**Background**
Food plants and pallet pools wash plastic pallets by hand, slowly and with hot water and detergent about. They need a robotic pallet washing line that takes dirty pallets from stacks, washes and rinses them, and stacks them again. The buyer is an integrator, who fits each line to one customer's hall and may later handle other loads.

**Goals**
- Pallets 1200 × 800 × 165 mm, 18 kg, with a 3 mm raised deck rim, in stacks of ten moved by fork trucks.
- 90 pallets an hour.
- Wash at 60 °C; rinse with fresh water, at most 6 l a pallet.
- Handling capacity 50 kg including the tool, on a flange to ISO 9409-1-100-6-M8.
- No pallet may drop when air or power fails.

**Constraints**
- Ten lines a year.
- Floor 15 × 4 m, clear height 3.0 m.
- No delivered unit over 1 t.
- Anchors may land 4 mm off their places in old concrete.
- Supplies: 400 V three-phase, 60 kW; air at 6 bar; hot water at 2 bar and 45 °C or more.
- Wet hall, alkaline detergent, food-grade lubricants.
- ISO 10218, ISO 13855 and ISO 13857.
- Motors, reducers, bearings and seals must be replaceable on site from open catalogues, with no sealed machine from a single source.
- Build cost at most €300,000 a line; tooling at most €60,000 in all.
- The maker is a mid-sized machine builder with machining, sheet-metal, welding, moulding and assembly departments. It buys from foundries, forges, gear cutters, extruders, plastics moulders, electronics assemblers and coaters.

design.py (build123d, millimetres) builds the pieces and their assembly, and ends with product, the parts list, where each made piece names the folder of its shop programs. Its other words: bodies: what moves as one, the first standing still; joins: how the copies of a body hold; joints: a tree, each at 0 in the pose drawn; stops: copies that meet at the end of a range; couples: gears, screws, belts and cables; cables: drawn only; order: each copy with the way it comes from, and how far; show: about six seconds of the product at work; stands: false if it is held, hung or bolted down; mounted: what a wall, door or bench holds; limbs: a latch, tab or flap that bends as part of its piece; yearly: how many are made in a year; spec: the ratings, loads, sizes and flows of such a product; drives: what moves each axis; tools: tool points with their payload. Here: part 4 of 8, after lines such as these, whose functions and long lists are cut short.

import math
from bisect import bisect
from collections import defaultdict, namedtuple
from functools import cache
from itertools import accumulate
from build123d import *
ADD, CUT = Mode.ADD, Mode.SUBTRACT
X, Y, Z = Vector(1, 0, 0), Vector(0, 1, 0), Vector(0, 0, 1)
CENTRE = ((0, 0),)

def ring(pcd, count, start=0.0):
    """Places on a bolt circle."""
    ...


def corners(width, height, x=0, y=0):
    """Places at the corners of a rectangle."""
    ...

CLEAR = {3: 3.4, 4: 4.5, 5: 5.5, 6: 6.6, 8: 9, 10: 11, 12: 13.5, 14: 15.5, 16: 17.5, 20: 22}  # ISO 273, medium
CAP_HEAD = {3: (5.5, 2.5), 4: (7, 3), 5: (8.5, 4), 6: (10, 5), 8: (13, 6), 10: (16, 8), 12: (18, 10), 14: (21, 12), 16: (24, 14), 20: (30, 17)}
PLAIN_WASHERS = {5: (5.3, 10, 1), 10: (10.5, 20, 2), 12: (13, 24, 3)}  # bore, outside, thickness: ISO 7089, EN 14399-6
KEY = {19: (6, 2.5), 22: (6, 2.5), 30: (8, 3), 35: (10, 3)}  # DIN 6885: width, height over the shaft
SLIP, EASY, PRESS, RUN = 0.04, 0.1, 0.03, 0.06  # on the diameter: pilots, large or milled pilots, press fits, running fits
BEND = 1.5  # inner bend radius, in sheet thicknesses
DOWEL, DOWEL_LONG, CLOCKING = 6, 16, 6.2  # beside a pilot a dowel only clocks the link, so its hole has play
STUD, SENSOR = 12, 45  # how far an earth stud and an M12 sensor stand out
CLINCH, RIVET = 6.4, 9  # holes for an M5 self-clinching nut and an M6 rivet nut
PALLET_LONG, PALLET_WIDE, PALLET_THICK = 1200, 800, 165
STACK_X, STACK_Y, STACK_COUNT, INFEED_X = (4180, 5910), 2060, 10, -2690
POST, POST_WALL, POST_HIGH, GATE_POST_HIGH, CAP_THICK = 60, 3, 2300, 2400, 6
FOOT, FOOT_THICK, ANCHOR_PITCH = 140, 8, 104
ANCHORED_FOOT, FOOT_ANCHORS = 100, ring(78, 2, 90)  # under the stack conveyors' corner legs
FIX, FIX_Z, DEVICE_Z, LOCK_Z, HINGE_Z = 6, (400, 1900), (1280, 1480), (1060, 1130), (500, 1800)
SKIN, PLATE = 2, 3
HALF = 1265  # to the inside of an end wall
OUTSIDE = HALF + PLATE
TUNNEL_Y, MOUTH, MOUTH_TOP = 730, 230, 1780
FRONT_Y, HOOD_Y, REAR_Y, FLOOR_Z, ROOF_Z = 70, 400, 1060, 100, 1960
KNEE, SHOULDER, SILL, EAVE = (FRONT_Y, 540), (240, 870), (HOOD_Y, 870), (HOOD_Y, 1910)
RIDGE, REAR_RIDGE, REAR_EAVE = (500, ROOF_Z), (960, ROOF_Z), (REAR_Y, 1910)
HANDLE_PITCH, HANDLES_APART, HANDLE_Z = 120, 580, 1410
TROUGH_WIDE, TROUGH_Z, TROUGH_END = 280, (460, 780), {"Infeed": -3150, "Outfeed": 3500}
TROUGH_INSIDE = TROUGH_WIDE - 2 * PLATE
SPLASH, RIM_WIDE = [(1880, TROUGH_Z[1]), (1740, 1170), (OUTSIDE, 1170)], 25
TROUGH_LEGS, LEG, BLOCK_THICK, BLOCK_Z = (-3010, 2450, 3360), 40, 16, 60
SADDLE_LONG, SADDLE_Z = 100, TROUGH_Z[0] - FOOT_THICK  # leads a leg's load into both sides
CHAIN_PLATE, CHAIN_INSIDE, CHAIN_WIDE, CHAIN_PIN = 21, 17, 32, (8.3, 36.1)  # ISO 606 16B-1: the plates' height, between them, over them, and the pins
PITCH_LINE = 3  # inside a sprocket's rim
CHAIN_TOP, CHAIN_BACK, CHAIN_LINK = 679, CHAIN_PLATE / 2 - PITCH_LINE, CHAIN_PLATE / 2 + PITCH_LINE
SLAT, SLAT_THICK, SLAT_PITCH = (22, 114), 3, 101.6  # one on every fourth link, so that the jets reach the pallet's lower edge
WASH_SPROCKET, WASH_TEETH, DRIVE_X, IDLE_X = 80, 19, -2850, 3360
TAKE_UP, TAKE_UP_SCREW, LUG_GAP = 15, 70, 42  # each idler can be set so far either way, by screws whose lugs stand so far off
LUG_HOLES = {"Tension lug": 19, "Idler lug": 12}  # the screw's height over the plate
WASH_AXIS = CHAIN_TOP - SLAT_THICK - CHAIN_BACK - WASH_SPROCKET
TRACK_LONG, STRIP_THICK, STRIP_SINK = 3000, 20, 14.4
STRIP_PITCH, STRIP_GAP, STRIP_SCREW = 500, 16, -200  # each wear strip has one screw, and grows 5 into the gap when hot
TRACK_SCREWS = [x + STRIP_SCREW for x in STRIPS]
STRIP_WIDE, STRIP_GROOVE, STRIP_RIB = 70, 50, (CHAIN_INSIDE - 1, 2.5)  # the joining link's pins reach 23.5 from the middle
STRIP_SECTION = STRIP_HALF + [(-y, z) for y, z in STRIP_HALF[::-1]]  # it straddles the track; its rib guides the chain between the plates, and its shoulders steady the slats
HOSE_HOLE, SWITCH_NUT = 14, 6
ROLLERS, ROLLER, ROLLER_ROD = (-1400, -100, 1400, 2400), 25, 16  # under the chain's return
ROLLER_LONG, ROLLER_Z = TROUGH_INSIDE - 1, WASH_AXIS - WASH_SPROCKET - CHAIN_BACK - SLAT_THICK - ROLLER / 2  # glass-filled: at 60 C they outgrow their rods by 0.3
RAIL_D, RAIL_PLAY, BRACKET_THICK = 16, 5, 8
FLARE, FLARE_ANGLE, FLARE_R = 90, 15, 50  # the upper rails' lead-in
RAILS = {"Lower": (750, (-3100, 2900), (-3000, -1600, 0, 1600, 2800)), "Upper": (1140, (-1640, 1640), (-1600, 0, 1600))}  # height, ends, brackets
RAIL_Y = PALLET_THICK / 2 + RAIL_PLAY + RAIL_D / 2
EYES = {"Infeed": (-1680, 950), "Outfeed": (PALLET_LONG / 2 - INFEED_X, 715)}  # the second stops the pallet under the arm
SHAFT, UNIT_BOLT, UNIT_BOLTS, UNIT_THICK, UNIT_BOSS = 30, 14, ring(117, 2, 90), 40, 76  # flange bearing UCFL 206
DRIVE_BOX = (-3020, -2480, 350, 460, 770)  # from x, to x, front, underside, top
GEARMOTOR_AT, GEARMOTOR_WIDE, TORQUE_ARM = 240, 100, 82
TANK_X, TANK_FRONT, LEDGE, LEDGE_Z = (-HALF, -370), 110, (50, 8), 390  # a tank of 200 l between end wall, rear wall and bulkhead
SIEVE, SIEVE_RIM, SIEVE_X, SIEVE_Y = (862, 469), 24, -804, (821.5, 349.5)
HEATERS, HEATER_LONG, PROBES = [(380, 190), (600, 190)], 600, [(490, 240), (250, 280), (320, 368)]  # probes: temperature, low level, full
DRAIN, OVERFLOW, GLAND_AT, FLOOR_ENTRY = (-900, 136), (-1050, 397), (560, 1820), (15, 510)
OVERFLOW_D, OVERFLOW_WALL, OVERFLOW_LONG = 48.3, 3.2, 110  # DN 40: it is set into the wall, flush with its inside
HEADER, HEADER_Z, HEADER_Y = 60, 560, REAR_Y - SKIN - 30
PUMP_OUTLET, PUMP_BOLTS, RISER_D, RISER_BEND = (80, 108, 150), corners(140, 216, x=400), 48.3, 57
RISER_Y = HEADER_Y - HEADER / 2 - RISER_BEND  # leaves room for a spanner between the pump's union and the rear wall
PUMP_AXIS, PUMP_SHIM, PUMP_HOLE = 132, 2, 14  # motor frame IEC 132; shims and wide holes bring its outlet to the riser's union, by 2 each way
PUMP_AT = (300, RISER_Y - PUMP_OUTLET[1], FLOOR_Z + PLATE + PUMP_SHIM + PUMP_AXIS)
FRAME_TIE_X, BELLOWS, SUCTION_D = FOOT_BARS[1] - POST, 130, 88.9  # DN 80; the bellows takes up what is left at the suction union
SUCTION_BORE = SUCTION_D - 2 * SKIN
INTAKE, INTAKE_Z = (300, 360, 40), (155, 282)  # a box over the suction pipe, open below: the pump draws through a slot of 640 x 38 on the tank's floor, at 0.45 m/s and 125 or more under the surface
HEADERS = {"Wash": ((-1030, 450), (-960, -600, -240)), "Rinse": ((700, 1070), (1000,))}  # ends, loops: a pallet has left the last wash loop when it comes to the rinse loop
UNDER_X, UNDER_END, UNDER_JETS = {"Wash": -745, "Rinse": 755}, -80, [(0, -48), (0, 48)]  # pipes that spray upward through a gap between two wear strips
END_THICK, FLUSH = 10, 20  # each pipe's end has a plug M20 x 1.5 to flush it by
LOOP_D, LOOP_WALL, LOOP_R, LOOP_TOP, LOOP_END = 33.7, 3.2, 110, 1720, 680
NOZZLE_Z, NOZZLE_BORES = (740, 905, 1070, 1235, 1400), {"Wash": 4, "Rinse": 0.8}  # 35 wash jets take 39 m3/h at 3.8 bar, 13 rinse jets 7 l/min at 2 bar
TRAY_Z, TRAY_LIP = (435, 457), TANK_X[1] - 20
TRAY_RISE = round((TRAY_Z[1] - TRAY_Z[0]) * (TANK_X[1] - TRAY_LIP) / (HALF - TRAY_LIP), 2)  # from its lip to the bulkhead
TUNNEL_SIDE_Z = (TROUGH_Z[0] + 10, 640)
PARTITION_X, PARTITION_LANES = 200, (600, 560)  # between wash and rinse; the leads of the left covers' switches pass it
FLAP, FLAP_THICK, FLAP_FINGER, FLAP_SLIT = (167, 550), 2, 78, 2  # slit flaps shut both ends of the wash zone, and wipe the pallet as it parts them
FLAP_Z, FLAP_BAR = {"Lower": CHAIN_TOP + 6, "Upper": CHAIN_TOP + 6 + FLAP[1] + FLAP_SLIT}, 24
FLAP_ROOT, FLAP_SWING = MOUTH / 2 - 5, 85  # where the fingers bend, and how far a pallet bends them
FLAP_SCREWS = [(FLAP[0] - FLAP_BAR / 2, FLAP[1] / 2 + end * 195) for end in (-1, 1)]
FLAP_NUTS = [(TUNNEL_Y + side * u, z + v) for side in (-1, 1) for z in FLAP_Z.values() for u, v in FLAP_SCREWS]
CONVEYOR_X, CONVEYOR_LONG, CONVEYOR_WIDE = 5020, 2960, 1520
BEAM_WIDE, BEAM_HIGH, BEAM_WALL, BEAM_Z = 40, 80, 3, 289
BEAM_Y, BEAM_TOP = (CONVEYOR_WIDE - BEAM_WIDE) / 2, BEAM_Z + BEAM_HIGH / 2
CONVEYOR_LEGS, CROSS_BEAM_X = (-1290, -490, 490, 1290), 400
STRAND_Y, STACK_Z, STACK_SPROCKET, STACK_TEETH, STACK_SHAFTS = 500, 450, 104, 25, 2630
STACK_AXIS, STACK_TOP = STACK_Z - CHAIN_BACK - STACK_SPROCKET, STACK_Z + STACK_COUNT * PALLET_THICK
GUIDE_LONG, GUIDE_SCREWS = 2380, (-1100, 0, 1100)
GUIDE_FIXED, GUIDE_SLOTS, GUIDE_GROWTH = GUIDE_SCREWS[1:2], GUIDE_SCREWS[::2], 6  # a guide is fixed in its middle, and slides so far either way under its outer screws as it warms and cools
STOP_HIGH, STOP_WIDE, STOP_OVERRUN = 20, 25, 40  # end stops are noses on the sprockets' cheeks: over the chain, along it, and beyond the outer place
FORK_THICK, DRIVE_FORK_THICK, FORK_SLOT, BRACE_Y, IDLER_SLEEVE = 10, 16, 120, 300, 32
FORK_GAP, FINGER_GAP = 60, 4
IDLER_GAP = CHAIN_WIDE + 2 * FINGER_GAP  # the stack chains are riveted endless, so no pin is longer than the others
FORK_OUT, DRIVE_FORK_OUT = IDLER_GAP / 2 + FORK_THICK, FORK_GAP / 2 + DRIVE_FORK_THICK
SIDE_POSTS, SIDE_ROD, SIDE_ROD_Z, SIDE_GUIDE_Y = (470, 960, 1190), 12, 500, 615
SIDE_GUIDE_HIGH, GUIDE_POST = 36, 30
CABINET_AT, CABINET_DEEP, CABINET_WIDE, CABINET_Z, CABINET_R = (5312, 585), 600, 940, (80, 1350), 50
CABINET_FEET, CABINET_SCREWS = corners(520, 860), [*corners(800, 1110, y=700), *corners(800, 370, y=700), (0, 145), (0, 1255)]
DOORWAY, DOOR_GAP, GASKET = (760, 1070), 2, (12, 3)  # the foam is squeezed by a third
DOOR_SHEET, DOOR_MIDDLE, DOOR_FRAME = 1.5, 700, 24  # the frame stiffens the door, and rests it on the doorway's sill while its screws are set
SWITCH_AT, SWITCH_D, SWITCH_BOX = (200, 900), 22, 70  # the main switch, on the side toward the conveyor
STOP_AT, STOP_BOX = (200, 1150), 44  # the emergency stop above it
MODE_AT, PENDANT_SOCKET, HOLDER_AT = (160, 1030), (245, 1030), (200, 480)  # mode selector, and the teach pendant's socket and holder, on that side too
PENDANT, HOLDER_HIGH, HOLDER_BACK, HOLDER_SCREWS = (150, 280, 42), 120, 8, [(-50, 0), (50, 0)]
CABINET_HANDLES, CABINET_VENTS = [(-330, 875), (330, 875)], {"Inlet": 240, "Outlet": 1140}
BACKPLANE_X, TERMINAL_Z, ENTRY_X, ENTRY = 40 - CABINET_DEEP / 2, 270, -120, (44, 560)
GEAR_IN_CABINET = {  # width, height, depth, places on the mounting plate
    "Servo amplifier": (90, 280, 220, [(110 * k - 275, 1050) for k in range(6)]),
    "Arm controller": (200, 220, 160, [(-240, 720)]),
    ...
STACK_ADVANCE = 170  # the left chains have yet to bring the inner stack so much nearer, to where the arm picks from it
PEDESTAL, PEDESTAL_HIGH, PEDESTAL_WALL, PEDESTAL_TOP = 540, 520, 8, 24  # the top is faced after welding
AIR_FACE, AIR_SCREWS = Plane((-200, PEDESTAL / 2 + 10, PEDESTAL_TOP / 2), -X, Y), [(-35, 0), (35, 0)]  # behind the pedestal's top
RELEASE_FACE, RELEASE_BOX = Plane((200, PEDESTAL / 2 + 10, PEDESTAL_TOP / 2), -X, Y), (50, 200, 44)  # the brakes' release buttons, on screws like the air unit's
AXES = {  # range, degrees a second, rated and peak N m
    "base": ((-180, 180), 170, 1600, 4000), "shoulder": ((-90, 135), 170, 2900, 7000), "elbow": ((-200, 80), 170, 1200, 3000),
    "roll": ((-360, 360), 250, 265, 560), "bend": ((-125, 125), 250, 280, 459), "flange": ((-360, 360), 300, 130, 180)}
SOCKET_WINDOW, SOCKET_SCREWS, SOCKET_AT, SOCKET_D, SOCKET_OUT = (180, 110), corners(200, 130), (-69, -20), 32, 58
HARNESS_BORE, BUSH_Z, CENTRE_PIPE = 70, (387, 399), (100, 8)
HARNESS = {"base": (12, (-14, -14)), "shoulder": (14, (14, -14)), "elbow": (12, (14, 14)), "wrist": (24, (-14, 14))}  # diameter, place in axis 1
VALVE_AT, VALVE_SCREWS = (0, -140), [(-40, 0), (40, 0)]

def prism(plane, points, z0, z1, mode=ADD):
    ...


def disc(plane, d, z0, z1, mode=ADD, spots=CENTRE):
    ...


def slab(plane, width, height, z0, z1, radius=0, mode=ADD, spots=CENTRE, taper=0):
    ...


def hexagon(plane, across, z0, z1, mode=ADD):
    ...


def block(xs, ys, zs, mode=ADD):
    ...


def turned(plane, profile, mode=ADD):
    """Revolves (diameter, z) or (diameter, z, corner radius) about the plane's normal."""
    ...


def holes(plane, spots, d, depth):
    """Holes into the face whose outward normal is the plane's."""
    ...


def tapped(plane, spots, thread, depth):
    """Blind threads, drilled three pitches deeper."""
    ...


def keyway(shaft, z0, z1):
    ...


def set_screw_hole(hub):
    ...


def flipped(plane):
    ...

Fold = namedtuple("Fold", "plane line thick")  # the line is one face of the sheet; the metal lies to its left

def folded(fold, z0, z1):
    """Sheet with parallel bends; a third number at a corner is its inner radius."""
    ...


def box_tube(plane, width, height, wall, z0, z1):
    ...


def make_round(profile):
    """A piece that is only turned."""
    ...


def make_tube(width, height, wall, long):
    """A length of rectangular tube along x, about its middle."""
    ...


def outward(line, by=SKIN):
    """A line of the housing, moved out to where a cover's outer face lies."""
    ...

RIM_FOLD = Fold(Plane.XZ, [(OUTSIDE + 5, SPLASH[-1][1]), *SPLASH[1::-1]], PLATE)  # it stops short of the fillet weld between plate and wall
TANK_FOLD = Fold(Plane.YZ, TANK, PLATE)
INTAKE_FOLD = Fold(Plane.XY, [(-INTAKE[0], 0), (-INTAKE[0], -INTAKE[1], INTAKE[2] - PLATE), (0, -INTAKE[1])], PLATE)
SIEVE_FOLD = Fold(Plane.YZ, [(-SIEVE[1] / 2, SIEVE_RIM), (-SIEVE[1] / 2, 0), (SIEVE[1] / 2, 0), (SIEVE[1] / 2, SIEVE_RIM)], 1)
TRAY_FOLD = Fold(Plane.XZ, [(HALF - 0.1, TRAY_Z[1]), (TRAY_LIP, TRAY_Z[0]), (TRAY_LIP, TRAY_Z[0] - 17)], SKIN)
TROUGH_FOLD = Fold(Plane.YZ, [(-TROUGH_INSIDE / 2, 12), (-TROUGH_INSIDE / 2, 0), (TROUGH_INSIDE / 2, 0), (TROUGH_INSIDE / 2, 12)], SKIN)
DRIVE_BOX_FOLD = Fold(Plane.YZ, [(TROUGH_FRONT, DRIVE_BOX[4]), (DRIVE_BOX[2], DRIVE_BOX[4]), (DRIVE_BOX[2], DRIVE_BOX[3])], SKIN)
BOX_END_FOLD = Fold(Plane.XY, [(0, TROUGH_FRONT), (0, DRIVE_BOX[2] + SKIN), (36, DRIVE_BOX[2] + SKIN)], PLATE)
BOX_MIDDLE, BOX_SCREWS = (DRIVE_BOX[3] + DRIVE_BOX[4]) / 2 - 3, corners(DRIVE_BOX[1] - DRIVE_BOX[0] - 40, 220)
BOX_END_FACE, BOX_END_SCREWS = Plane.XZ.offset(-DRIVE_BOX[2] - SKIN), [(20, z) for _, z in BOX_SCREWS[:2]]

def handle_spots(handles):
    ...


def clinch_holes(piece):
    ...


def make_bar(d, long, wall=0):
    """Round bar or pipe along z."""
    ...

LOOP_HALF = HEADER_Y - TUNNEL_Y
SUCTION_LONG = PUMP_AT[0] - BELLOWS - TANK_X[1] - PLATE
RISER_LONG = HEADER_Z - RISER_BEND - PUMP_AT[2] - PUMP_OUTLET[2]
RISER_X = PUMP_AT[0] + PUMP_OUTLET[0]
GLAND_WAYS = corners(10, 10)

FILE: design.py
PARTITION_WAYS = [(y, GLAND_AT[1] + GLAND_WAYS[-1][1]) for y in PARTITION_LANES]


def make_tank():
    with BuildPart() as tank:
        folded(TANK_FOLD, *TANK_X)
    return tank.part


def make_tank_bulkhead():
    with BuildPart() as bulkhead:
        block((0, PLATE), (FRONT_Y + SKIN, REAR_Y - SKIN), (FLOOR_Z + PLATE, TRAY_Z[0] - SKIN + TRAY_RISE))
        for d, spots in ((48, HEATERS), (21, PROBES), (SUCTION_BORE, [PUMP_AT[1:]])):
            disc(Plane.YZ, d, 0, PLATE, CUT, spots)
    return bulkhead.part


def make_vortex_plate():
    """Roofs the pump's intake, so that it draws no air."""
    with BuildPart() as plate:
        prism(Plane.XY, [(0, 0), (-INTAKE[0], 0), (-INTAKE[0], -INTAKE[1], INTAKE[2]), (0, -INTAKE[1])], 0, PLATE)
    return plate.part


def make_intake_skirt():
    with BuildPart() as skirt:
        folded(INTAKE_FOLD, *INTAKE_Z)
    return skirt.part


def make_sieve_ledge():
    with BuildPart() as ledge:
        block((0, LEDGE[0]), (TANK_FRONT + PLATE, REAR_Y - SKIN), (-LEDGE[1], 0))
    return ledge.part


def make_sieve():
    """The floor and long rims of a basket."""
    with BuildPart() as sieve:
        folded(SIEVE_FOLD, -SIEVE[0] / 2, SIEVE[0] / 2)
        with BuildSketch():
            with GridLocations(200, 10, 4, 40):
                Rectangle(170, 1.5)
        extrude(amount=SIEVE_FOLD.thick, mode=CUT)
        disc(Plane.XY, CLEAR[6], 0, SIEVE_FOLD.thick, CUT, handle_spots(CENTRE))
    return sieve.part


def make_sieve_end():
    with BuildPart() as end:
        slab(Plane.YZ, SIEVE[1], SIEVE_RIM, -SKIN / 2, SKIN / 2, 2, spots=[(0, SIEVE_RIM / 2)])
    return end.part


def make_drip_tray():
    """Roofs the pump's bay and leads the water back to the sieves."""
    with BuildPart() as tray:
        folded(TRAY_FOLD, SKIN - REAR_Y, -FRONT_Y - SKIN)
        (x0, z0), (x1, z1), _ = TRAY_FOLD.line
        slope = Vector(x0 - x1, 0, z0 - z1).normalized()
        disc(Plane((RISER_X, RISER_Y, z1 + (RISER_X - x1) * slope.Z / slope.X), slope, slope.cross(Y)), RISER_D + 0.2, -5, 5, CUT)
        block((TRAY_LIP - 1, TRAY_LIP + 12), (FRONT_Y, TANK_FRONT + 8), (LEDGE_Z, z0), CUT)  # clears the tank's rim
    return tray.part


def make_partition():
    """Fills the housing round the pallet's way; the rinse water runs back under it"""
    (low, high), header = TUNNEL_SIDE_Z, (HEADER_Y - HEADER / 2 - 1, HEADER_Z + HEADER / 2 + 1)
    housing = outward([(REAR_Y, header[1]), REAR_EAVE, REAR_RIDGE, RIDGE, EAVE, SILL, SHOULDER, KNEE, (FRONT_Y, low)], -SKIN)
    jamb = [(TROUGH_WIDE / 2, low), (TROUGH_WIDE / 2, high), (MOUTH / 2, high), (MOUTH / 2, MOUTH_TOP)]
    way = [(TUNNEL_Y + side * y, z) for side in (-1, 1) for y, z in jamb[::-side]]
    with BuildPart() as partition:
        prism(Plane.YZ, [*housing, *way, (header[0], low), header], -SKIN / 2, SKIN / 2)
        for d, spots in ((CLINCH, FLAP_NUTS), (HOSE_HOLE, PARTITION_WAYS)):
            disc(Plane.YZ, d, -SKIN, SKIN, CUT, spots)
    return partition.part


def make_flap(level):
    """x runs out from the tunnel's middle. Each guide rail lies in a slot between two fingers"""
    (wide, high), foot = FLAP, FLAP_Z[level]
    rails = [z for z, _, _ in RAILS.values()]
    with BuildPart() as flap:
        block((FLAP_SLIT / 2, wide), (-FLAP_THICK / 2, FLAP_THICK / 2), (0, high))
        for z in (z for z in range(rails[0], foot + high - 30, FLAP_FINGER) if z > foot):
            half = (FLAP_SLIT + RAIL_D * (z in rails)) / 2
            block((0, FLAP_ROOT), (-FLAP_THICK, FLAP_THICK), (z - foot - half, z - foot + half), CUT)
        disc(Plane.XZ, CLEAR[5], -FLAP_THICK, FLAP_THICK, CUT, FLAP_SCREWS)
    return flap.part


def make_flap_bar():
    with BuildPart() as bar:
        slab(Plane.XZ, FLAP_BAR, FLAP[1], -PLATE / 2, PLATE / 2, 3, spots=[(FLAP_SCREWS[0][0], FLAP[1] / 2)])
        disc(Plane.XZ, CLEAR[5], -PLATE, PLATE, CUT, FLAP_SCREWS)
    return bar.part


def make_header(kind):
    ends, loops = HEADERS[kind]
    with BuildPart() as header:
        box_tube(Plane.YZ, HEADER, HEADER, PLATE, *ends)
        disc(Plane.XY, 25, 0, HEADER, CUT, [(x, 0) for x in loops])
        disc(Plane.XZ, 25, 0, HEADER, CUT, [(UNDER_X[kind], 0)])
        if kind == "Wash":
            disc(Plane.XZ, 44, 0, HEADER, CUT, [(RISER_X, 0)])
        else:
            disc(Plane.XZ, 21, -HEADER, 0, CUT, [(loops[0], 0)])
    return header.part


def make_header_end():
    with BuildPart() as end:
        slab(Plane.XY, HEADER - 2, HEADER - 2, 0, END_THICK, 5)
        disc(Plane.XY, FLUSH, 0, END_THICK, CUT)
    return end.part


def make_spray_loop():
    """An arch over the tunnel, tapped M10 x 1 for its nozzles."""
    with BuildPart() as loop:
        with BuildLine(Plane.YZ) as path:
            FilletPolyline((LOOP_HALF, HEADER_Z + HEADER / 2), (LOOP_HALF, LOOP_TOP), (-LOOP_HALF, LOOP_TOP), (-LOOP_HALF, LOOP_END), radius=LOOP_R)
        with BuildSketch(Plane((0, LOOP_HALF, HEADER_Z + HEADER / 2))):
            Circle(LOOP_D / 2)
            Circle(LOOP_D / 2 - LOOP_WALL, mode=CUT)
        sweep(path=path.line)
        disc(Plane.XZ, 10, -LOOP_HALF, LOOP_HALF, CUT, [(0, z) for z in NOZZLE_Z])
        disc(Plane.XY, 10, LOOP_TOP - LOOP_D, LOOP_TOP, CUT)
    return loop.part


def make_loop_end():
    return make_bar(32, END_THICK, (32 - FLUSH) / 2)


def make_under_pipe():
    """From a header to beyond the tunnel's middle, tapped M10 x 1 for its nozzles."""
    with BuildPart() as pipe:
        for d, mode in ((LOOP_D, ADD), (LOOP_D - 2 * LOOP_WALL, CUT)):
            disc(Plane.XZ, d, HEADER / 2 - LOOP_HALF, -UNDER_END, mode)
        disc(Plane.XY, 10, 0, LOOP_D, CUT, UNDER_JETS)
    return pipe.part


def make_flush_plug():
    with BuildPart() as plug:
        disc(Plane.XY, FLUSH, -END_THICK, 0)
        hexagon(Plane.XY, 27, 0, 8)
    return plug.part


def make_suction_pipe():
    return make_bar(SUCTION_D, SUCTION_LONG, SKIN)


def make_suction_bellows():
    """Its thin convolutions are drawn as solid rings"""
    with BuildPart() as bellows:
        add(make_bar(SUCTION_D, BELLOWS, SKIN))
        for z in range(25, BELLOWS - 20, 10):
            turned(Plane.XY.offset(z), [(SUCTION_D - 1, -3), (108, -3, 2.5), (108, 3, 2.5), (SUCTION_D - 1, 3)])
    return bellows.part


def make_pump_shim():
    with BuildPart() as shim:
        slab(Plane.XY, 50, 34, 0, PUMP_SHIM, 3)
        disc(Plane.XY, CLEAR[10], 0, PUMP_SHIM, CUT)
    return shim.part


def make_riser():
    return make_bar(RISER_D, RISER_LONG, SKIN)


def make_riser_elbow():
    with BuildPart() as elbow:
        with BuildSketch():
            Circle(RISER_D / 2)
            Circle(RISER_D / 2 - SKIN, mode=CUT)
        revolve(axis=Axis((0, RISER_BEND, 0), -X), revolution_arc=90)
    return elbow.part


def make_nozzle(kind):
    with BuildPart() as nozzle:
        hexagon(Plane.XY, 14, 0, 8)
        turned(Plane.XY, [(0, -6), (10, -6), (10, 16), (6, 20), (0, 20)])
        disc(Plane.XY, NOZZLE_BORES[kind], -6, 20, CUT)
    return nozzle.part


def make_pump():
    """Close-coupled centrifugal pump, from its suction union."""
    out_x, out_y, out_z = PUMP_OUTLET
    sole = -PUMP_AXIS
    with BuildPart() as pump:
        turned(Plane.YZ, [(0, 0), (127, 0), (127, 22), (94, 22), (94, 42), (256, 42, 20), (256, 120, 10), (150, 120), (150, 220), (250, 220, 10), (250, 640, 30), (0, 640)])
        turned(Plane((out_x, out_y, 0)), [(0, 0), (48, 0), (48, out_z - 21), (78, out_z - 21), (78, out_z), (0, out_z)])  # unions DIN 11851, DN 80 and DN 40
        block((305, 495), (-125, 125), (sole, sole + 15))
        block((315, 485), (-60, 60), (sole, -100))
        block((340, 460), (-165, -110), (-10, 90))  # terminal box
        disc(Plane.YZ, SUCTION_BORE, 0, 60, CUT)
        disc(Plane.YZ, 230, 60, 100, CUT)
        disc(Plane.XY, 38, 0, out_z, CUT, [(out_x, out_y)])
        disc(Plane.XY, 10, sole, sole + 15, CUT, PUMP_BOLTS)
    return pump.part


def make_heater():
    with BuildPart() as heater:
        disc(Plane.XY, 47.8, -20, 0)  # G 1 1/2
        hexagon(Plane.XY, 60, 0, 16)
        disc(Plane.XY, 86, 16, 100)
        disc(Plane.XY, 9, -HEATER_LONG, -20, spots=ring(30, 6))
    return heater.part


def make_probe():
    with BuildPart() as probe:
        turned(Plane.XY, [(0, -110), (10, -110), (10, -15), (21, -15), (21, 0), (26, 0), (26, 60), (0, 60)])  # G 1/2
        hexagon(Plane.XY, 27, 0, 10)
    return probe.part


def make_valve(passage, spout):
    """A two-way valve, shut."""
    with BuildPart() as valve:
        disc(Plane.XY, passage - 0.4, -spout, 0)
        disc(Plane.XY, passage + 20, 0, 4)  # weld collar
        disc(Plane.XY, passage + 6, 0, 110)
        disc(Plane.XY, passage + 26, 35, 80)
        slab(Plane.YZ, 36, 40, 0, passage / 2 + 60, 4, spots=[(0, 58)])
        for port in ((-spout, 55), (60, 110)):
            disc(Plane.XY, passage - 4, *port, CUT)
    return valve.part


def make_cable_gland():
    with BuildPart() as gland:
        turned(Plane.XY, [(0, -10), (SOCKET_D, -10), (SOCKET_D, 30, 6), (0, 30)])
        hexagon(Plane.XY, 36, 0, 6)
        disc(Plane.XY, 5, -10, 30, CUT, GLAND_WAYS)
    return gland.part


def make_overflow_pipe():
    return make_bar(OVERFLOW_D, OVERFLOW_LONG, OVERFLOW_WALL)


# ================================================================ Washer: conveyor
STACK_SHAFT_END = STRAND_Y + DRIVE_FORK_OUT + UNIT_THICK
WASH_SHAFTS = {"Drive": (-185, GEARMOTOR_AT + GEARMOTOR_WIDE / 2 + 5, (0, GEARMOTOR_AT)), "Idle": (-185, 185, (0,)),
               "Stack": (-STACK_SHAFT_END, STACK_SHAFT_END, (-STRAND_Y, DRIVE_FORK_OUT + 100 - STRAND_Y, STRAND_Y))}  # ends, keys
KEY_LONG = 36
BRACKET_LONG = TROUGH_INSIDE / 2 - RAIL_Y - RAIL_D / 2


def cross_holes(spots, d, thick, slotted=False):
    """Holes through an upright plate, or slots for a chain's take-up."""
    with BuildSketch(Plane.XZ) as sketch:
        with Locations(*spots):
            SlotCenterToCenter(2 * TAKE_UP, d) if slotted else Circle(d / 2)
    extrude(sketch.sketch, thick, both=True, mode=CUT)


def bearing_holes(x, z, thick, bolt, slotted=False):
    """Holes for the shaft and the two bolts of an upright flange bearing."""
    cross_holes([(x, z)], SHAFT + 8, thick, slotted)
    cross_holes([(x + u, z + v) for u, v in UNIT_BOLTS], bolt, thick, slotted)


def make_splash_rim():
    with BuildPart() as rim:
        folded(RIM_FOLD, -RIM_WIDE / 2, RIM_WIDE / 2)
    return rim.part


def make_trough_side(end):
    tip = TROUGH_END[end]
    way = math.copysign(1, tip)
    with BuildPart() as side:
        prism(Plane.XZ, [(way * OUTSIDE, TROUGH_Z[0]), (tip, TROUGH_Z[0]), (tip, TROUGH_Z[1], 10), *[(way * x, z, *bend) for (x, z), bend in zip(SPLASH, ((), (BEND * PLATE,), ()))]], -PLATE / 2, PLATE / 2)
        bearing_holes(DRIVE_X if tip < 0 else IDLE_X, WASH_AXIS, PLATE, CLEAR[UNIT_BOLT], slotted=tip > 0)
        cross_holes([(x, ROLLER_Z) for x in ROLLERS if way * x > HALF], CLEAR[8], PLATE)
        cross_holes([EYES[end]], 12, PLATE)  # M12 x 1
        if tip < 0:
            cross_holes([(DRIVE_X - TORQUE_ARM, WASH_AXIS)], CLEAR[10], PLATE)
    return side.part


def make_tunnel_side():
    (low, high), top = TUNNEL_SIDE_Z, SPLASH[-1][1]
    with BuildPart() as side:
        prism(Plane.XZ, [(-HALF, low), (HALF, low), (HALF, high), (25, high, 20), (25, top, 10), (-25, top, 10), (-25, high, 20), (-HALF, high)], -PLATE / 2, PLATE / 2)
        cross_holes([(x, ROLLER_Z) for x in ROLLERS if abs(x) < HALF], CLEAR[8], PLATE)
        cross_holes([(x, HEADER_Z) for x in UNDER_X.values()], 44, PLATE)  # for the pipes behind, and their plugs in front
    return side.part


def make_trough_floor(end):
    tip = TROUGH_END[end]
    with BuildPart() as floor:
        folded(TROUGH_FOLD, *sorted((math.copysign(OUTSIDE, tip), tip)))
    return floor.part


def make_trough_end():
    with BuildPart() as end:
        slab(Plane.YZ, TROUGH_WIDE, 90, -PLATE / 2, PLATE / 2, 2, spots=[(0, 45)])
    return end.part


def make_trough_leg():
    return make_tube(LEG, LEG, SKIN, SADDLE_Z - BLOCK_Z - BLOCK_THICK)


def make_trough_saddle():
    with BuildPart() as saddle:
        slab(Plane.XY, SADDLE_LONG, TROUGH_WIDE, 0, FOOT_THICK)
    return saddle.part


def make_cross_bar():
    return make_tube(LEG, LEG, SKIN, TROUGH_INSIDE)


def make_lug(piece):
    high = LUG_HOLES[piece] + 16
    with BuildPart() as lug:
        prism(Plane.YZ, [(-20, 0), (20, 0), (20, high, 8), (-20, high, 8)], 0, BLOCK_THICK)
        disc(Plane.YZ, 10, 0, BLOCK_THICK, CUT, [(0, LUG_HOLES[piece])])
    return lug.part


def make_roller_rod():
    with BuildPart() as rod:
        disc(Plane.XY, ROLLER_ROD, 0, TROUGH_INSIDE)
        for end in (flipped(Plane.XY), Plane.XY.offset(TROUGH_INSIDE)):
            tapped(end, CENTRE, 8, 16)
    return rod.part


def make_return_roller():
    return make_bar(ROLLER, ROLLER_LONG, (ROLLER - ROLLER_ROD - 0.3) / 2)


def drilled_tube(width, height, long, spots):
    with BuildPart() as tube:
        add(make_tube(width, height, BEAM_WALL, long))
        disc(Plane.XY, RIVET, 0, height, CUT, [(x, 0) for x in spots])
    return tube.part


def sunk_holes(xs, top=0):
    with Locations(*[(x, 0, top) for x in xs]):
        CounterSinkHole(CLEAR[6] / 2, STRIP_SINK / 2, counter_sink_angle=90)


def make_chain_track():
    return drilled_tube(LEG, LEG, TRACK_LONG, TRACK_SCREWS)


def make_track_strip():
    half = (STRIP_PITCH - STRIP_GAP) / 2
    with BuildPart() as strip:
        prism(Plane.YZ, STRIP_SECTION, -half, half)
        sunk_holes([STRIP_SCREW], STRIP_RIB[1])
    return strip.part


def make_lower_guide_rail():
    start, end = RAILS["Lower"][1]
    return make_bar(RAIL_D, end - start)


def make_upper_guide_rail():
    start, end = RAILS["Upper"][1]
    inward, outward_ = Z.rotate(Axis.Y, -FLARE_ANGLE), Z.rotate(Axis.Y, FLARE_ANGLE)
    with BuildPart() as rail:
        with BuildLine() as path:
            FilletPolyline(inward * -FLARE, (0, 0, 0), Z * (end - start), Z * (end - start) + outward_ * FLARE, radius=FLARE_R)
        with BuildSketch(Plane(inward * -FLARE, z_dir=inward)):
            Circle(RAIL_D / 2)
        sweep(path=path.line)
    return rail.part


def make_rail_bracket():
    with BuildPart() as bracket:
        prism(Plane.XZ, [(-40, 0), (40, 0), (20, BRACKET_LONG), (-20, BRACKET_LONG)], -BRACKET_THICK / 2, BRACKET_THICK / 2)
    return bracket.part


def make_shaft(kind):
    start, end, keys = WASH_SHAFTS[kind]
    with BuildPart() as shaft:
        disc(Plane.XY, SHAFT, start, end)
        with BuildSketch(Plane.YZ.offset(SHAFT / 2 - 4)):
            with Locations(*[(0, z) for z in keys]):
                SlotOverall(KEY_LONG, KEY[SHAFT][0], rotation=90)
        extrude(amount=5, mode=CUT)
    return shaft.part


def make_drive_cover():
    with BuildPart() as cover:
        folded(DRIVE_BOX_FOLD, *DRIVE_BOX[:2])
        holes(Plane((sum(DRIVE_BOX[:2]) / 2, DRIVE_BOX[2], BOX_MIDDLE), X, -Y), BOX_SCREWS, CLEAR[FIX], SKIN)
    return cover.part


def make_drive_box_end():
    with BuildPart() as end:
        folded(BOX_END_FOLD, -152, 152)
        holes(BOX_END_FACE, BOX_END_SCREWS, RIVET, PLATE)
    return end.part


def make_key():
    with BuildPart() as key:
        with BuildSketch(Plane.YZ.offset(SHAFT / 2 - 4)):
            SlotOverall(KEY_LONG, KEY[SHAFT][0], rotation=90)
        extrude(amount=7)
    return key.part


def make_sprocket(radius, teeth, hole=SHAFT, hub=BEAM_WIDE - 0.4):
    with BuildPart() as sprocket:
        disc(Plane.XY, 2 * radius, -8, 8)
        disc(Plane.XY, 17, -8, 8, CUT, ring(2 * (radius - PITCH_LINE), teeth, 90 + 180 / teeth))
        disc(Plane.XY, 60, -hub / 2, hub / 2)
        disc(Plane.XY, hole, -hub / 2, hub / 2, CUT)
        if hole in KEY:
            keyway(hole, -hub / 2, hub / 2)
            set_screw_hole("Stack sprocket")
    return sprocket.part


def make_chain(centres, radius):
    """An endless chain, as bands that its back, its side plates and the ends of its pins sweep"""
    pin, over_pins = CHAIN_PIN
    bands = [(CHAIN_BACK, 0, -CHAIN_WIDE / 2, CHAIN_WIDE / 2)]
    for side in (0.5, -0.5):
        bands += [(0, -CHAIN_LINK, side * CHAIN_INSIDE, side * CHAIN_WIDE), (pin / 2 - PITCH_LINE, -pin / 2 - PITCH_LINE, side * CHAIN_WIDE, side * over_pins)]
    with BuildPart() as chain:
        for outer, inner, z0, z1 in bands:
            with BuildSketch(Plane.XY.offset(z0)):
                SlotCenterToCenter(centres, 2 * (radius + outer))
                SlotCenterToCenter(centres, 2 * (radius + inner), mode=CUT)
            extrude(amount=z1 - z0)
    return chain.part


def make_washer_chain():
    centres, (wide, long) = IDLE_X - DRIVE_X, SLAT
    with BuildPart() as chain:
        add(make_chain(centres, WASH_SPROCKET))
        with GridLocations(SLAT_PITCH, 2 * (WASH_SPROCKET + CHAIN_BACK) + SLAT_THICK, int(centres / SLAT_PITCH), 2):
            Box(wide, SLAT_THICK, long)
    return chain.part


def make_flange_housing():
    with BuildPart() as housing:
        prism(Plane.XY, [(0, -94, 16), (45, 0, 38), (0, 94, 16), (-45, 0, 38)], 0, 12)
        disc(Plane.XY, UNIT_BOSS, 0, 26)
        disc(Plane.XY, 44 + RUN, 0, 26, CUT)
        disc(Plane.XY, 56 + RUN, 8 - RUN, 20 + RUN, CUT)
        disc(Plane.XY, 16, 0, 12, CUT, UNIT_BOLTS)
    return housing.part


def make_flange_insert():
    with BuildPart() as insert:
        turned(Plane.XY, [(SHAFT, 2), (44, 2), (44, 8), (56, 8), (56, 20), (44, 20), (44, UNIT_THICK), (SHAFT, UNIT_THICK)])
        set_screw_hole("Flange insert")
    return insert.part


def make_gearmotor():
    """Shaft-mounted worm gearmotor with its torque arm."""
    half = GEARMOTOR_WIDE / 2
    with BuildPart() as gearmotor:
        slab(Plane.XY, 130, 160, -half + 4, half - 4, 16, spots=[(0, -20)])
        turned(Plane((0, -50, 0), Y, X), [(0, 60), (90, 60), (90, 85), (136, 85, 6), (136, 300, 16), (0, 300)])
        block((-TORQUE_ARM, 0), (-14, 14), (-half + 4, -half + 12))
        disc(Plane.XY, 28, -100, -half + 12, spots=[(-TORQUE_ARM, 0)])
        disc(Plane.XY, CLEAR[10], -100, -half + 12, CUT, [(-TORQUE_ARM, 0)])
        disc(Plane.XY, 46 + RUN, -half, half, CUT)
        disc(Plane.XY, 84, -12 - RUN, 12 + RUN, CUT)
    return gearmotor.part


def make_gearmotor_hub():
    half = GEARMOTOR_WIDE / 2
    with BuildPart() as hub:
        disc(Plane.XY, 46, -half, half)
        disc(Plane.XY, 82, -12, 12)
        disc(Plane.XY, SHAFT, -half, half, CUT)
        keyway(SHAFT, -half, half)
    return hub.part


# ================================================================ Stack conveyor
INNER_END = CONVEYOR_LONG / 2 - BEAM_WIDE
SIDE_GUIDE_FOLD = Fold(Plane.XY, [(-520, 40), (-440, 0), (440, 0), (520, 40)], 4)
BRACE_X = (CROSS_BEAM_X + BEAM_WIDE / 2, INNER_END - FORK_THICK)
EYE_TAB, STACK_EYES = 40, [(x + PALLET_WIDE / 2 - CONVEYOR_X, LEG - BRACE_Y) for x in STACK_X]  # they look up at each stack's outer edge
CONVEYOR_EARTH = (CONVEYOR_LEGS[1] - POST / 2, -BEAM_Y, 110)
GUARD_FACE = Plane((-CONVEYOR_LONG / 2, 0, 0), -Y, -X)
GUARD_FOLD = Fold(Plane.XZ, [(-1255, 440), (-CONVEYOR_LONG / 2 - PLATE, 440), (-CONVEYOR_LONG / 2 - PLATE, BEAM_Z - 25)], PLATE)
GUARD_SCREWS = [(-600, BEAM_Z), (600, BEAM_Z)]
FRAME_TOP, STOP_TOP = BEAM_TOP - STACK_AXIS, STACK_Z + STOP_HIGH - STACK_AXIS
INNER_STOP = STACK_X[0] - STACK_ADVANCE - CONVEYOR_X + (STACK_SHAFTS - PALLET_WIDE) / 2  # from the drive shaft, and is squared for the arm
OUTER_STOP = STACK_X[1] + STOP_OVERRUN - CONVEYOR_X - (STACK_SHAFTS - PALLET_WIDE) / 2  # from the idlers' axis
IDLER_FORK_X, IDLER_FORK_LOW = (-120, INNER_END - STACK_SHAFTS / 2), -118  # from the idler's axis
IDLER_GUARD_FOLD = Fold(Plane.XZ, [(IDLER_FORK_X[1], FRAME_TOP - BEAM_HIGH), (IDLER_FORK_X[1], IDLER_FORK_LOW), (IDLER_FORK_X[0], IDLER_FORK_LOW)], PLATE)


def make_side_beam():
    return make_tube(BEAM_WIDE, BEAM_HIGH, BEAM_WALL, CONVEYOR_LONG)


def make_cross_beam():
    return make_tube(BEAM_WIDE, BEAM_HIGH, BEAM_WALL, CONVEYOR_WIDE - 2 * BEAM_WIDE)


def make_guard_beam():
    with BuildPart() as beam:
        add(make_cross_beam())
        disc(Plane.XZ, RIVET, -BEAM_WIDE, 0, CUT, [(x, 0) for x, _ in GUARD_SCREWS])
    return beam.part


def make_chain_beam():
    return drilled_tube(FORK_GAP, BEAM_HIGH, GUIDE_LONG, GUIDE_SCREWS)


def make_conveyor_leg():
    return make_tube(POST, POST, POST_WALL, BEAM_Z - BEAM_HIGH / 2 - FOOT_THICK - BLOCK_Z - BLOCK_THICK)


def make_leg_tie():
    return make_tube(LEG, LEG, BEAM_WALL, 2 * BEAM_Y - POST)


def make_leg_saddle():
    with BuildPart() as saddle:
        slab(Plane.XY, POST, POST, -FOOT_THICK, 0, 6)
    return saddle.part


def make_return_beam():
    return drilled_tube(LEG, LEG, GUIDE_LONG, GUIDE_SCREWS)


def make_brace():
    return make_tube(LEG, LEG, BEAM_WALL, BRACE_X[1] - BRACE_X[0])


def make_chain_guide():
    with BuildPart() as guide:
        slab(Plane.XY, GUIDE_LONG, 70, -STRIP_THICK, 0)
        sunk_holes(GUIDE_FIXED)
        for wide, deep, taper in ((CLEAR[6], STRIP_THICK, 0), (STRIP_SINK, (STRIP_SINK - CLEAR[6]) / 2, 45)):
            with BuildSketch(flipped(Plane.XY)):
                with Locations(*[(x, 0) for x in GUIDE_SLOTS]):
                    SlotCenterToCenter(2 * GUIDE_GROWTH, wide)
            extrude(amount=deep, taper=taper, mode=CUT)
    return guide.part


def make_drive_fork():
    """One of two cheeks beside a drive sprocket, from the shaft's axis; it reaches the end beam, and its nose stops the stacks."""
    reach, thick = INNER_END - STACK_SHAFTS / 2, DRIVE_FORK_THICK
    with BuildPart() as fork:
        prism(Plane.XZ, [(-reach, -85), (145, -85, 15), (145, 60, 15), (30, 82, 15), (INNER_STOP, 82, 8), (INNER_STOP, STOP_TOP, 2), (-reach, STOP_TOP, 15)], -thick / 2, thick / 2)
        bearing_holes(0, 0, thick, UNIT_BOLT)
        slab(Plane.XZ.rotated((0, -FORK_SLOT, 0)), 120, SHAFT + 2, -thick, thick, mode=CUT, spots=[(60, 0)])  # the shaft drops in here
        disc(Plane.XZ, 10, -thick, thick, CUT, [(-TORQUE_ARM, 0)])
    return fork.part


def make_idler_fork():
    """One of two cheeks close beside an idler's chain; they cover its teeth and both nips, and reach from the chain beam's end to the end beam. Its nose stops the stacks."""
    (back, reach), low, rim = IDLER_FORK_X, IDLER_FORK_LOW, STACK_SPROCKET
    butt, beam = (GUIDE_LONG - STACK_SHAFTS) / 2, FRAME_TOP + BEAM_HIGH
    with BuildPart() as fork:
        prism(Plane.XZ, [(reach, low, 5), (reach, FRAME_TOP), (rim, FRAME_TOP), (rim, rim, 100), (back, rim, 10), (back, beam), (butt, beam), (butt, FRAME_TOP), (back, FRAME_TOP), (back, low)],
              -FORK_THICK / 2, FORK_THICK / 2)
        prism(Plane.XZ, [(OUTER_STOP, 0), (OUTER_STOP + STOP_WIDE, 0), (OUTER_STOP + STOP_WIDE, STOP_TOP, 15), (OUTER_STOP, STOP_TOP, 2)], -FORK_THICK / 2, FORK_THICK / 2)
        cross_holes(CENTRE, 20.5, FORK_THICK, slotted=True)
    return fork.part


def make_idler_guard():
    """Shuts the room between an idler's cheeks from below"""
    with BuildPart() as guard:
        folded(IDLER_GUARD_FOLD, -FORK_OUT, FORK_OUT)
    return guard.part


def make_nip_plate():
    """Shuts that room over the return strand, where it runs in"""
    back = IDLER_FORK_X[0]
    with BuildPart() as plate:
        block((back - PLATE, back), (-FORK_OUT, FORK_OUT), (CHAIN_LINK + FINGER_GAP - STACK_SPROCKET, FRAME_TOP))
    return plate.part


def make_stack_idler():
    with BuildPart() as idler:
        add(make_sprocket(STACK_SPROCKET, STACK_TEETH, IDLER_SLEEVE + RUN, BEAM_WIDE - 6))
        disc(Plane.XY, 44 + RUN, -7 - RUN, 7 + RUN, CUT)
    return idler.part


def make_idler_sleeve():
    """The inner ring of an idler's bearing, which the bolt clamps between the cheeks."""
    half = IDLER_GAP / 2
    return make_round([(20 + RUN, -half), (IDLER_SLEEVE, -half), (IDLER_SLEEVE, -7), (44, -7), (44, 7), (IDLER_SLEEVE, 7), (IDLER_SLEEVE, half), (20 + RUN, half)])


def make_guide_post():
    with BuildPart() as post:
        slab(Plane.XY, GUIDE_POST, GUIDE_POST, BEAM_TOP, SIDE_ROD_Z + 24)
        disc(Plane.XZ, SIDE_ROD + 0.2, -GUIDE_POST / 2, GUIDE_POST / 2, CUT, [(0, SIDE_ROD_Z)])
        disc(Plane.XY, 8, SIDE_ROD_Z, SIDE_ROD_Z + 24, CUT)
    return post.part


def make_guide_rod():
    """It ends flush with its post."""
    return make_bar(SIDE_ROD, BEAM_Y + GUIDE_POST / 2 - SIDE_GUIDE_Y - SIDE_GUIDE_FOLD.thick)


def make_side_guide():
    with BuildPart() as guide:
        folded(SIDE_GUIDE_FOLD, -SIDE_GUIDE_HIGH / 2, SIDE_GUIDE_HIGH / 2)
    return guide.part


def make_brace_end():
    with BuildPart() as end:
        low, top = BEAM_Z - 30, BEAM_TOP + 60
        prism(Plane.YZ, [(-50, low), (50, low), (50, top, 15), (-50, top, 15)], BRACE_X[1], INNER_END)
    return end.part


def make_eye_tab():
    with BuildPart() as tab:
        slab(Plane.XY, EYE_TAB, EYE_TAB, 0, PLATE, 3)
        disc(Plane.XY, 12, 0, PLATE, CUT)  # M12 x 1
    return tab.part

def make_drive_guard():
    window = DRIVE_FORK_THICK / 2 + PLATE  # half the width of the hole round each end stop
    with BuildPart() as guard:
        folded(GUARD_FOLD, -CONVEYOR_WIDE / 2, CONVEYOR_WIDE / 2)
        for side in (1, -1):
            block((-1400, -1250), (side * STRAND_Y - 27, side * STRAND_Y + 27), (400, STACK_Z), CUT)
            for y in (side * STRAND_Y + face * (FORK_GAP + DRIVE_FORK_THICK) / 2 for face in (1, -1)):
                block((-INNER_END - PLATE, INNER_STOP - STACK_SHAFTS / 2 + PLATE), (y - window, y + window), (400, STACK_Z), CUT)
        disc(Plane.YZ, CLEAR[FIX], -CONVEYOR_LONG, 0, CUT, GUARD_SCREWS)
    return guard.part


# ================================================================ Cabinet
CABINET_HALF = CABINET_WIDE / 2 - SKIN
CABINET_BROW = CABINET_Z[1] - CABINET_R - 15
SHELL_FOLD = Fold(Plane.XZ, [(CABINET_DEEP / 2, CABINET_BROW), (CABINET_DEEP / 2, CABINET_Z[1], CABINET_R - SKIN), (-CABINET_DEEP / 2, CABINET_Z[1], CABINET_R - SKIN),
                             (-CABINET_DEEP / 2, CABINET_Z[0] + SKIN)], SKIN)
CABINET_FRONT_FOLD = Fold(Plane.XZ, [(-CABINET_DEEP / 2, CABINET_Z[0]), (CABINET_DEEP / 2, CABINET_Z[0]), (CABINET_DEEP / 2, CABINET_BROW)], SKIN)
BACKPLANE_FOLD = Fold(Plane.XY, [(SKIN - CABINET_DEEP / 2, -380), (BACKPLANE_X, -380), (BACKPLANE_X, 380), (SKIN - CABINET_DEEP / 2, 380)], 5)
VENT_SCREWS = [(-80, 0), (80, 0)]


def device_spots(high):
    return [(0, end * (high / 2 + 10)) for end in (1, -1)]


BACKPLANE_SCREWS = [(y + u, z + v) for _, high, _, spots in GEAR_IN_CABINET.values() for y, z in spots for u, v in device_spots(high)]


def make_cabinet_shell():
    with BuildPart() as shell:
        folded(SHELL_FOLD, -CABINET_HALF, CABINET_HALF)
    return shell.part


def make_cabinet_front():
    """Floor and door frame in one."""
    face = Plane.YZ.offset(CABINET_DEEP / 2)
    with BuildPart() as front:
        folded(CABINET_FRONT_FOLD, -CABINET_HALF, CABINET_HALF)
        slab(face, *DOORWAY, -SKIN, 0, 10, CUT, [(0, 700)])
        clinch_holes("Cabinet front")
        disc(Plane.XY.offset(CABINET_Z[0]), 20, 0, SKIN, CUT, CABINET_FEET)
        slab(Plane.XY.offset(CABINET_Z[0]), *ENTRY, 0, SKIN, 20, CUT, [(ENTRY_X, 0)])  # cable entry
    return front.part


def make_harness_bush():
    with BuildPart() as bush:
        disc(Plane.XY, HARNESS_BORE + 3 * PRESS, *BUSH_Z)  # drawn as it sits; free it is 2 larger
        for d, spot in HARNESS.values():
            disc(Plane.XY, d, *BUSH_Z, CUT, [spot])
    return bush.part


def make_hose_grommet():
    return make_round([(8, -SKIN), (HOSE_HOLE, -SKIN), (HOSE_HOLE, 0), (20, 0), (18, 3), (8, 3)])


def make_take_up_screw():
    with BuildPart() as screw:
        disc(Plane.XY, 10, -TAKE_UP_SCREW, 0)
        hexagon(Plane.XY, 16, 0, 6.4)
    return screw.part


def make_entry_grommet(size, ways):
    """A closed rubber plate; each cable is pushed through a membrane of its own, which seals and grips it."""
    with BuildPart() as grommet:
        for lip, z0, z1 in ((0, 0, SKIN), (8, SKIN, SKIN + 6)):
            slab(Plane.XY, size[0] + 2 * lip, size[1] + 2 * lip, z0, z1, 20 + lip)
        for d, y in ways:
            disc(Plane.XY, d, 0, SKIN + 6, CUT, [(0, y)])
    return grommet.part


def make_cabinet_side(kind, switched=False):
    half, (low, high) = CABINET_DEEP / 2, CABINET_Z
    vent = Plane((0, 0, CABINET_VENTS[kind]), X, -Y)
    with BuildPart() as side:
        prism(Plane.XZ, [(-half, low), (half, low, 5), (half, high, CABINET_R), (-half, high, CABINET_R)], -SKIN / 2, SKIN / 2)
        disc(vent, 125, -SKIN, SKIN, CUT)
        disc(vent, CLEAR[5], -SKIN, SKIN, CUT, VENT_SCREWS)
        if switched:
            cross_holes([SWITCH_AT, STOP_AT, MODE_AT], SWITCH_D + 0.5, SKIN)
            cross_holes([PENDANT_SOCKET], SOCKET_D + 0.5, SKIN)
            cross_holes([(HOLDER_AT[0] + u, HOLDER_AT[1] + v) for u, v in HOLDER_SCREWS], CLEAR[5], SKIN)
    return side.part


def make_cabinet_door():
    with BuildPart() as door:
        slab(Plane.XY, 840, 1150, 0, DOOR_SHEET, 8, spots=[(0, DOOR_MIDDLE)])
        disc(Plane.XY, CLEAR[5], 0, DOOR_SHEET, CUT, CABINET_SCREWS)
        disc(Plane.XY, CLEAR[6], 0, DOOR_SHEET, CUT, handle_spots(CABINET_HANDLES))
    return door.part


DOOR_FRAME_FOLD = Fold(Plane.XY, [corners(DOORWAY[0] - 8, DOORWAY[1] - 8, y=DOOR_MIDDLE - 3)[k] + bend for k, bend in ((1, ()), (0, (10,)), (2, (10,)), (3, ()))], DOOR_SHEET)


def make_door_frame():
    with BuildPart() as frame:
        folded(DOOR_FRAME_FOLD, -DOOR_FRAME, 0)
    return frame.part


def make_door_gasket():
    (wide, high), (tape, thick) = DOORWAY, GASKET
    with BuildPart() as gasket:
        for out, mode in ((1 + tape, ADD), (1, CUT)):
            slab(Plane.XY, wide + 2 * out, high + 2 * out, -thick, 0, 10 + out, mode, [(0, 700)])
    return gasket.part


def make_door_spacer():
    return make_round([(5.3, 0), (10, 0), (10, DOOR_GAP), (5.3, DOOR_GAP)])


def make_switch(size):
    with BuildPart() as switch:
        slab(Plane.XY, size, size, 0, size, 4)
        disc(Plane.XY, SWITCH_D, 0, 16, CUT)
    return switch.part


def make_stop_button():
    return make_round([(0, -16), (SWITCH_D, -16), (SWITCH_D, 0), (30, 0), (30, 16), (40, 16), (40, 30, 6), (0, 30)])


def make_switch_handle():
    with BuildPart() as handle:
        turned(Plane.XY, [(0, -16), (SWITCH_D, -16), (SWITCH_D, 0), (64, 0), (64, 12, 3), (0, 12)])
        slab(Plane.XY, 14, 56, 12, 34, 5)
    return handle.part


def make_mode_key():
    with BuildPart() as head:
        turned(Plane.XY, [(0, -16), (SWITCH_D, -16), (SWITCH_D, 0), (30, 0), (30, 14, 2), (0, 14)])
        slab(Plane.XY, 3, 22, 14, 36, 1)
    return head.part


def make_pendant_holder():
    wide, _, deep = PENDANT
    with BuildPart() as holder:
        slab(Plane.XY, wide + 8, HOLDER_HIGH, 0, HOLDER_BACK + deep + 5, 4)
        block((-wide / 2 - 1, wide / 2 + 1), (PLATE - HOLDER_HIGH / 2, HOLDER_HIGH), (HOLDER_BACK, HOLDER_BACK + deep + 2), CUT)
        disc(Plane.XY, 5, 0, HOLDER_BACK, CUT, HOLDER_SCREWS)
    return holder.part


def make_teach_pendant():
    """y runs up from its lower edge."""
    wide, high, deep = PENDANT
    with BuildPart() as pendant:
        slab(Plane.XY, wide, high, 0, deep, 14, spots=[(0, high / 2)])
        slab(Plane.XY, 120, 90, deep - 2, deep, mode=CUT, spots=[(0, 175)])  # screen
        disc(Plane.XY, 32, deep, deep + 20, spots=[(0, high - 28)])  # stop button
        block((wide / 2, wide / 2 + 5), (140, 220), (10, 30))  # enabling switch
    return pendant.part


def make_brake_release():
    """One button for each axis; a brake is open only while its button is held."""
    wide, high, deep = RELEASE_BOX
    with BuildPart() as box:
        slab(Plane.XY, 90, PEDESTAL_TOP, 0, PLATE, 4)
        slab(Plane.XY, wide, high, 0, deep, 4, spots=[(0, (PEDESTAL_TOP - high) / 2)])
        disc(Plane.XY, 18, deep, deep + 4, spots=[(0, -13 - 30 * k) for k in range(len(AXES))])
        disc(Plane.XY, CLEAR[6], 0, PLATE, CUT, AIR_SCREWS)
    return box.part


def make_mounting_plate():
    with BuildPart() as plate:
        folded(BACKPLANE_FOLD, 220, 1240)
        holes(Plane.YZ.offset(BACKPLANE_X), BACKPLANE_SCREWS, 5, BACKPLANE_FOLD.thick)
    return plate.part


def make_device(wide, high, deep):
    """A boxed unit with two fixing lugs."""
    with BuildPart() as device:
        slab(Plane.XY, wide, high, 0, deep)
        slab(Plane.XY, 30, high + 40, 0, PLATE)
        disc(Plane.XY, CLEAR[5], 0, PLATE, CUT, device_spots(high))
    return device.part


def make_vent_hood():
    with BuildPart() as hood:
        prism(Plane.YZ, [(-135, 0), (135, 0), (125, 30), (-135, 55)], -105, 105)
        prism(Plane.YZ, [(-135, 8), (128, 8), (123, 28), (-135, 53)], -103, 103, CUT)
        disc(Plane.XY, 125, 0, 8, CUT)
        disc(Plane.XY, 5, 0, 8, CUT, VENT_SCREWS)
    return hood.part


def make_filter_fan():
    with BuildPart() as fan:
        slab(Plane.XY, 180, 150, 0, PLATE, 8)
        slab(Plane.XY, 130, 130, 0, 45, 8)
        disc(Plane.XY, 34, 0, 45, CUT, ring(80, 6))
        disc(Plane.XY, CLEAR[5], 0, PLATE, CUT, VENT_SCREWS)
    return fan.part


# ================================================================ Standard parts and load
def make_cap_screw(thread, long):
    head, key = CAP_HEAD[thread]
    with BuildPart() as screw:
        turned(Plane.XY, [(0, -long), (thread, -long), (thread, 0), (head, 0), (head, thread), (0, thread)])
        hexagon(Plane.XY, key, 0.45 * thread, thread, CUT)
    return screw.part


def make_set_screw(thread, long):
    with BuildPart() as screw:
        turned(Plane.XY, [(0, -long), (thread - 2, -long), (thread, 1 - long), (thread, 0), (0, 0)])
        hexagon(Plane.XY, thread / 2, -thread / 2, 0, CUT)
    return screw.part


def make_countersunk_screw():
    with BuildPart() as screw:
        turned(Plane.XY, [(0, -35), (6, -35), (6, -3.7), (13.4, 0), (0, 0)])
        hexagon(Plane.XY, 4, -2.5, 0, CUT)
    return screw.part


def make_plain_washer(thread):
    hole, outside, thick = PLAIN_WASHERS[thread]
    return make_bar(outside, thick, (outside - hole) / 2)


def make_dowel(d, long=DOWEL_LONG):
    return make_round([(0, 0), (0.8 * d, 0), (d, 0.1 * d), (d, long - 0.1 * d), (0.8 * d, long), (0, long)])


def make_handle():
    with BuildPart() as handle:
        with BuildLine(Plane.YZ) as bow:
            FilletPolyline((-HANDLE_PITCH / 2, 0), (-HANDLE_PITCH / 2, 38), (HANDLE_PITCH / 2, 38), (HANDLE_PITCH / 2, 0), radius=24)
        with BuildSketch(Plane((0, -HANDLE_PITCH / 2, 0))):
            Circle(7)
        sweep(path=bow.line)
        disc(Plane.XY, 24, 0, 12, spots=handle_spots(CENTRE))
        disc(Plane.XY, 6, 0, 11, CUT, handle_spots(CENTRE))
    return handle.part


def make_anchored_foot():
    with BuildPart() as foot:
        turned(Plane.XY, [(0, 0), (ANCHORED_FOOT, 0), (ANCHORED_FOOT, FOOT_THICK), (60, FOOT_THICK), (30, 24), (16, 26), (16, 104), (0, 104)])
        disc(Plane.XY, CLEAR[8], 0, FOOT_THICK, CUT, FOOT_ANCHORS)
    return foot.part


def make_levelling_foot():
    return make_round([(0, 0), (90, 0), (90, 8), (30, 24), (16, 26), (16, 104), (0, 104)])


def make_sensor(nose):
    """An M12 barrel with its lock nut."""
    with BuildPart() as sensor:
        disc(Plane.XY, 12, -nose, SENSOR)
        hexagon(Plane.XY, 17, 0, 4)
    return sensor.part


def make_air_valve():
    with BuildPart() as valve:
        slab(Plane.XY, 130, 36, 0, 21, 3)
        disc(Plane.XY, CLEAR[4], 0, 21, CUT, VALVE_SCREWS)
    return valve.part


def make_air_unit():
    with BuildPart() as unit:
        slab(Plane.XY, 90, 24, 0, PLATE, 4)
        block((-25, 25), (-60, 12), (0, 50))
        turned(Plane((0, 0, 25), X, Y), [(0, -140), (40, -140, 12), (40, -60), (30, -60), (30, 45, 3), (0, 45)])  # bowl and knob
        disc(Plane.XY, CLEAR[6], 0, PLATE, CUT, AIR_SCREWS)
    return unit.part


def make_earth_stud():
    with BuildPart() as stud:
        disc(Plane.XY, 15, 0, 3)
        hexagon(Plane.XY, 10, 3, 8)
        disc(Plane.XY, 6, 0, STUD)
    return stud.part
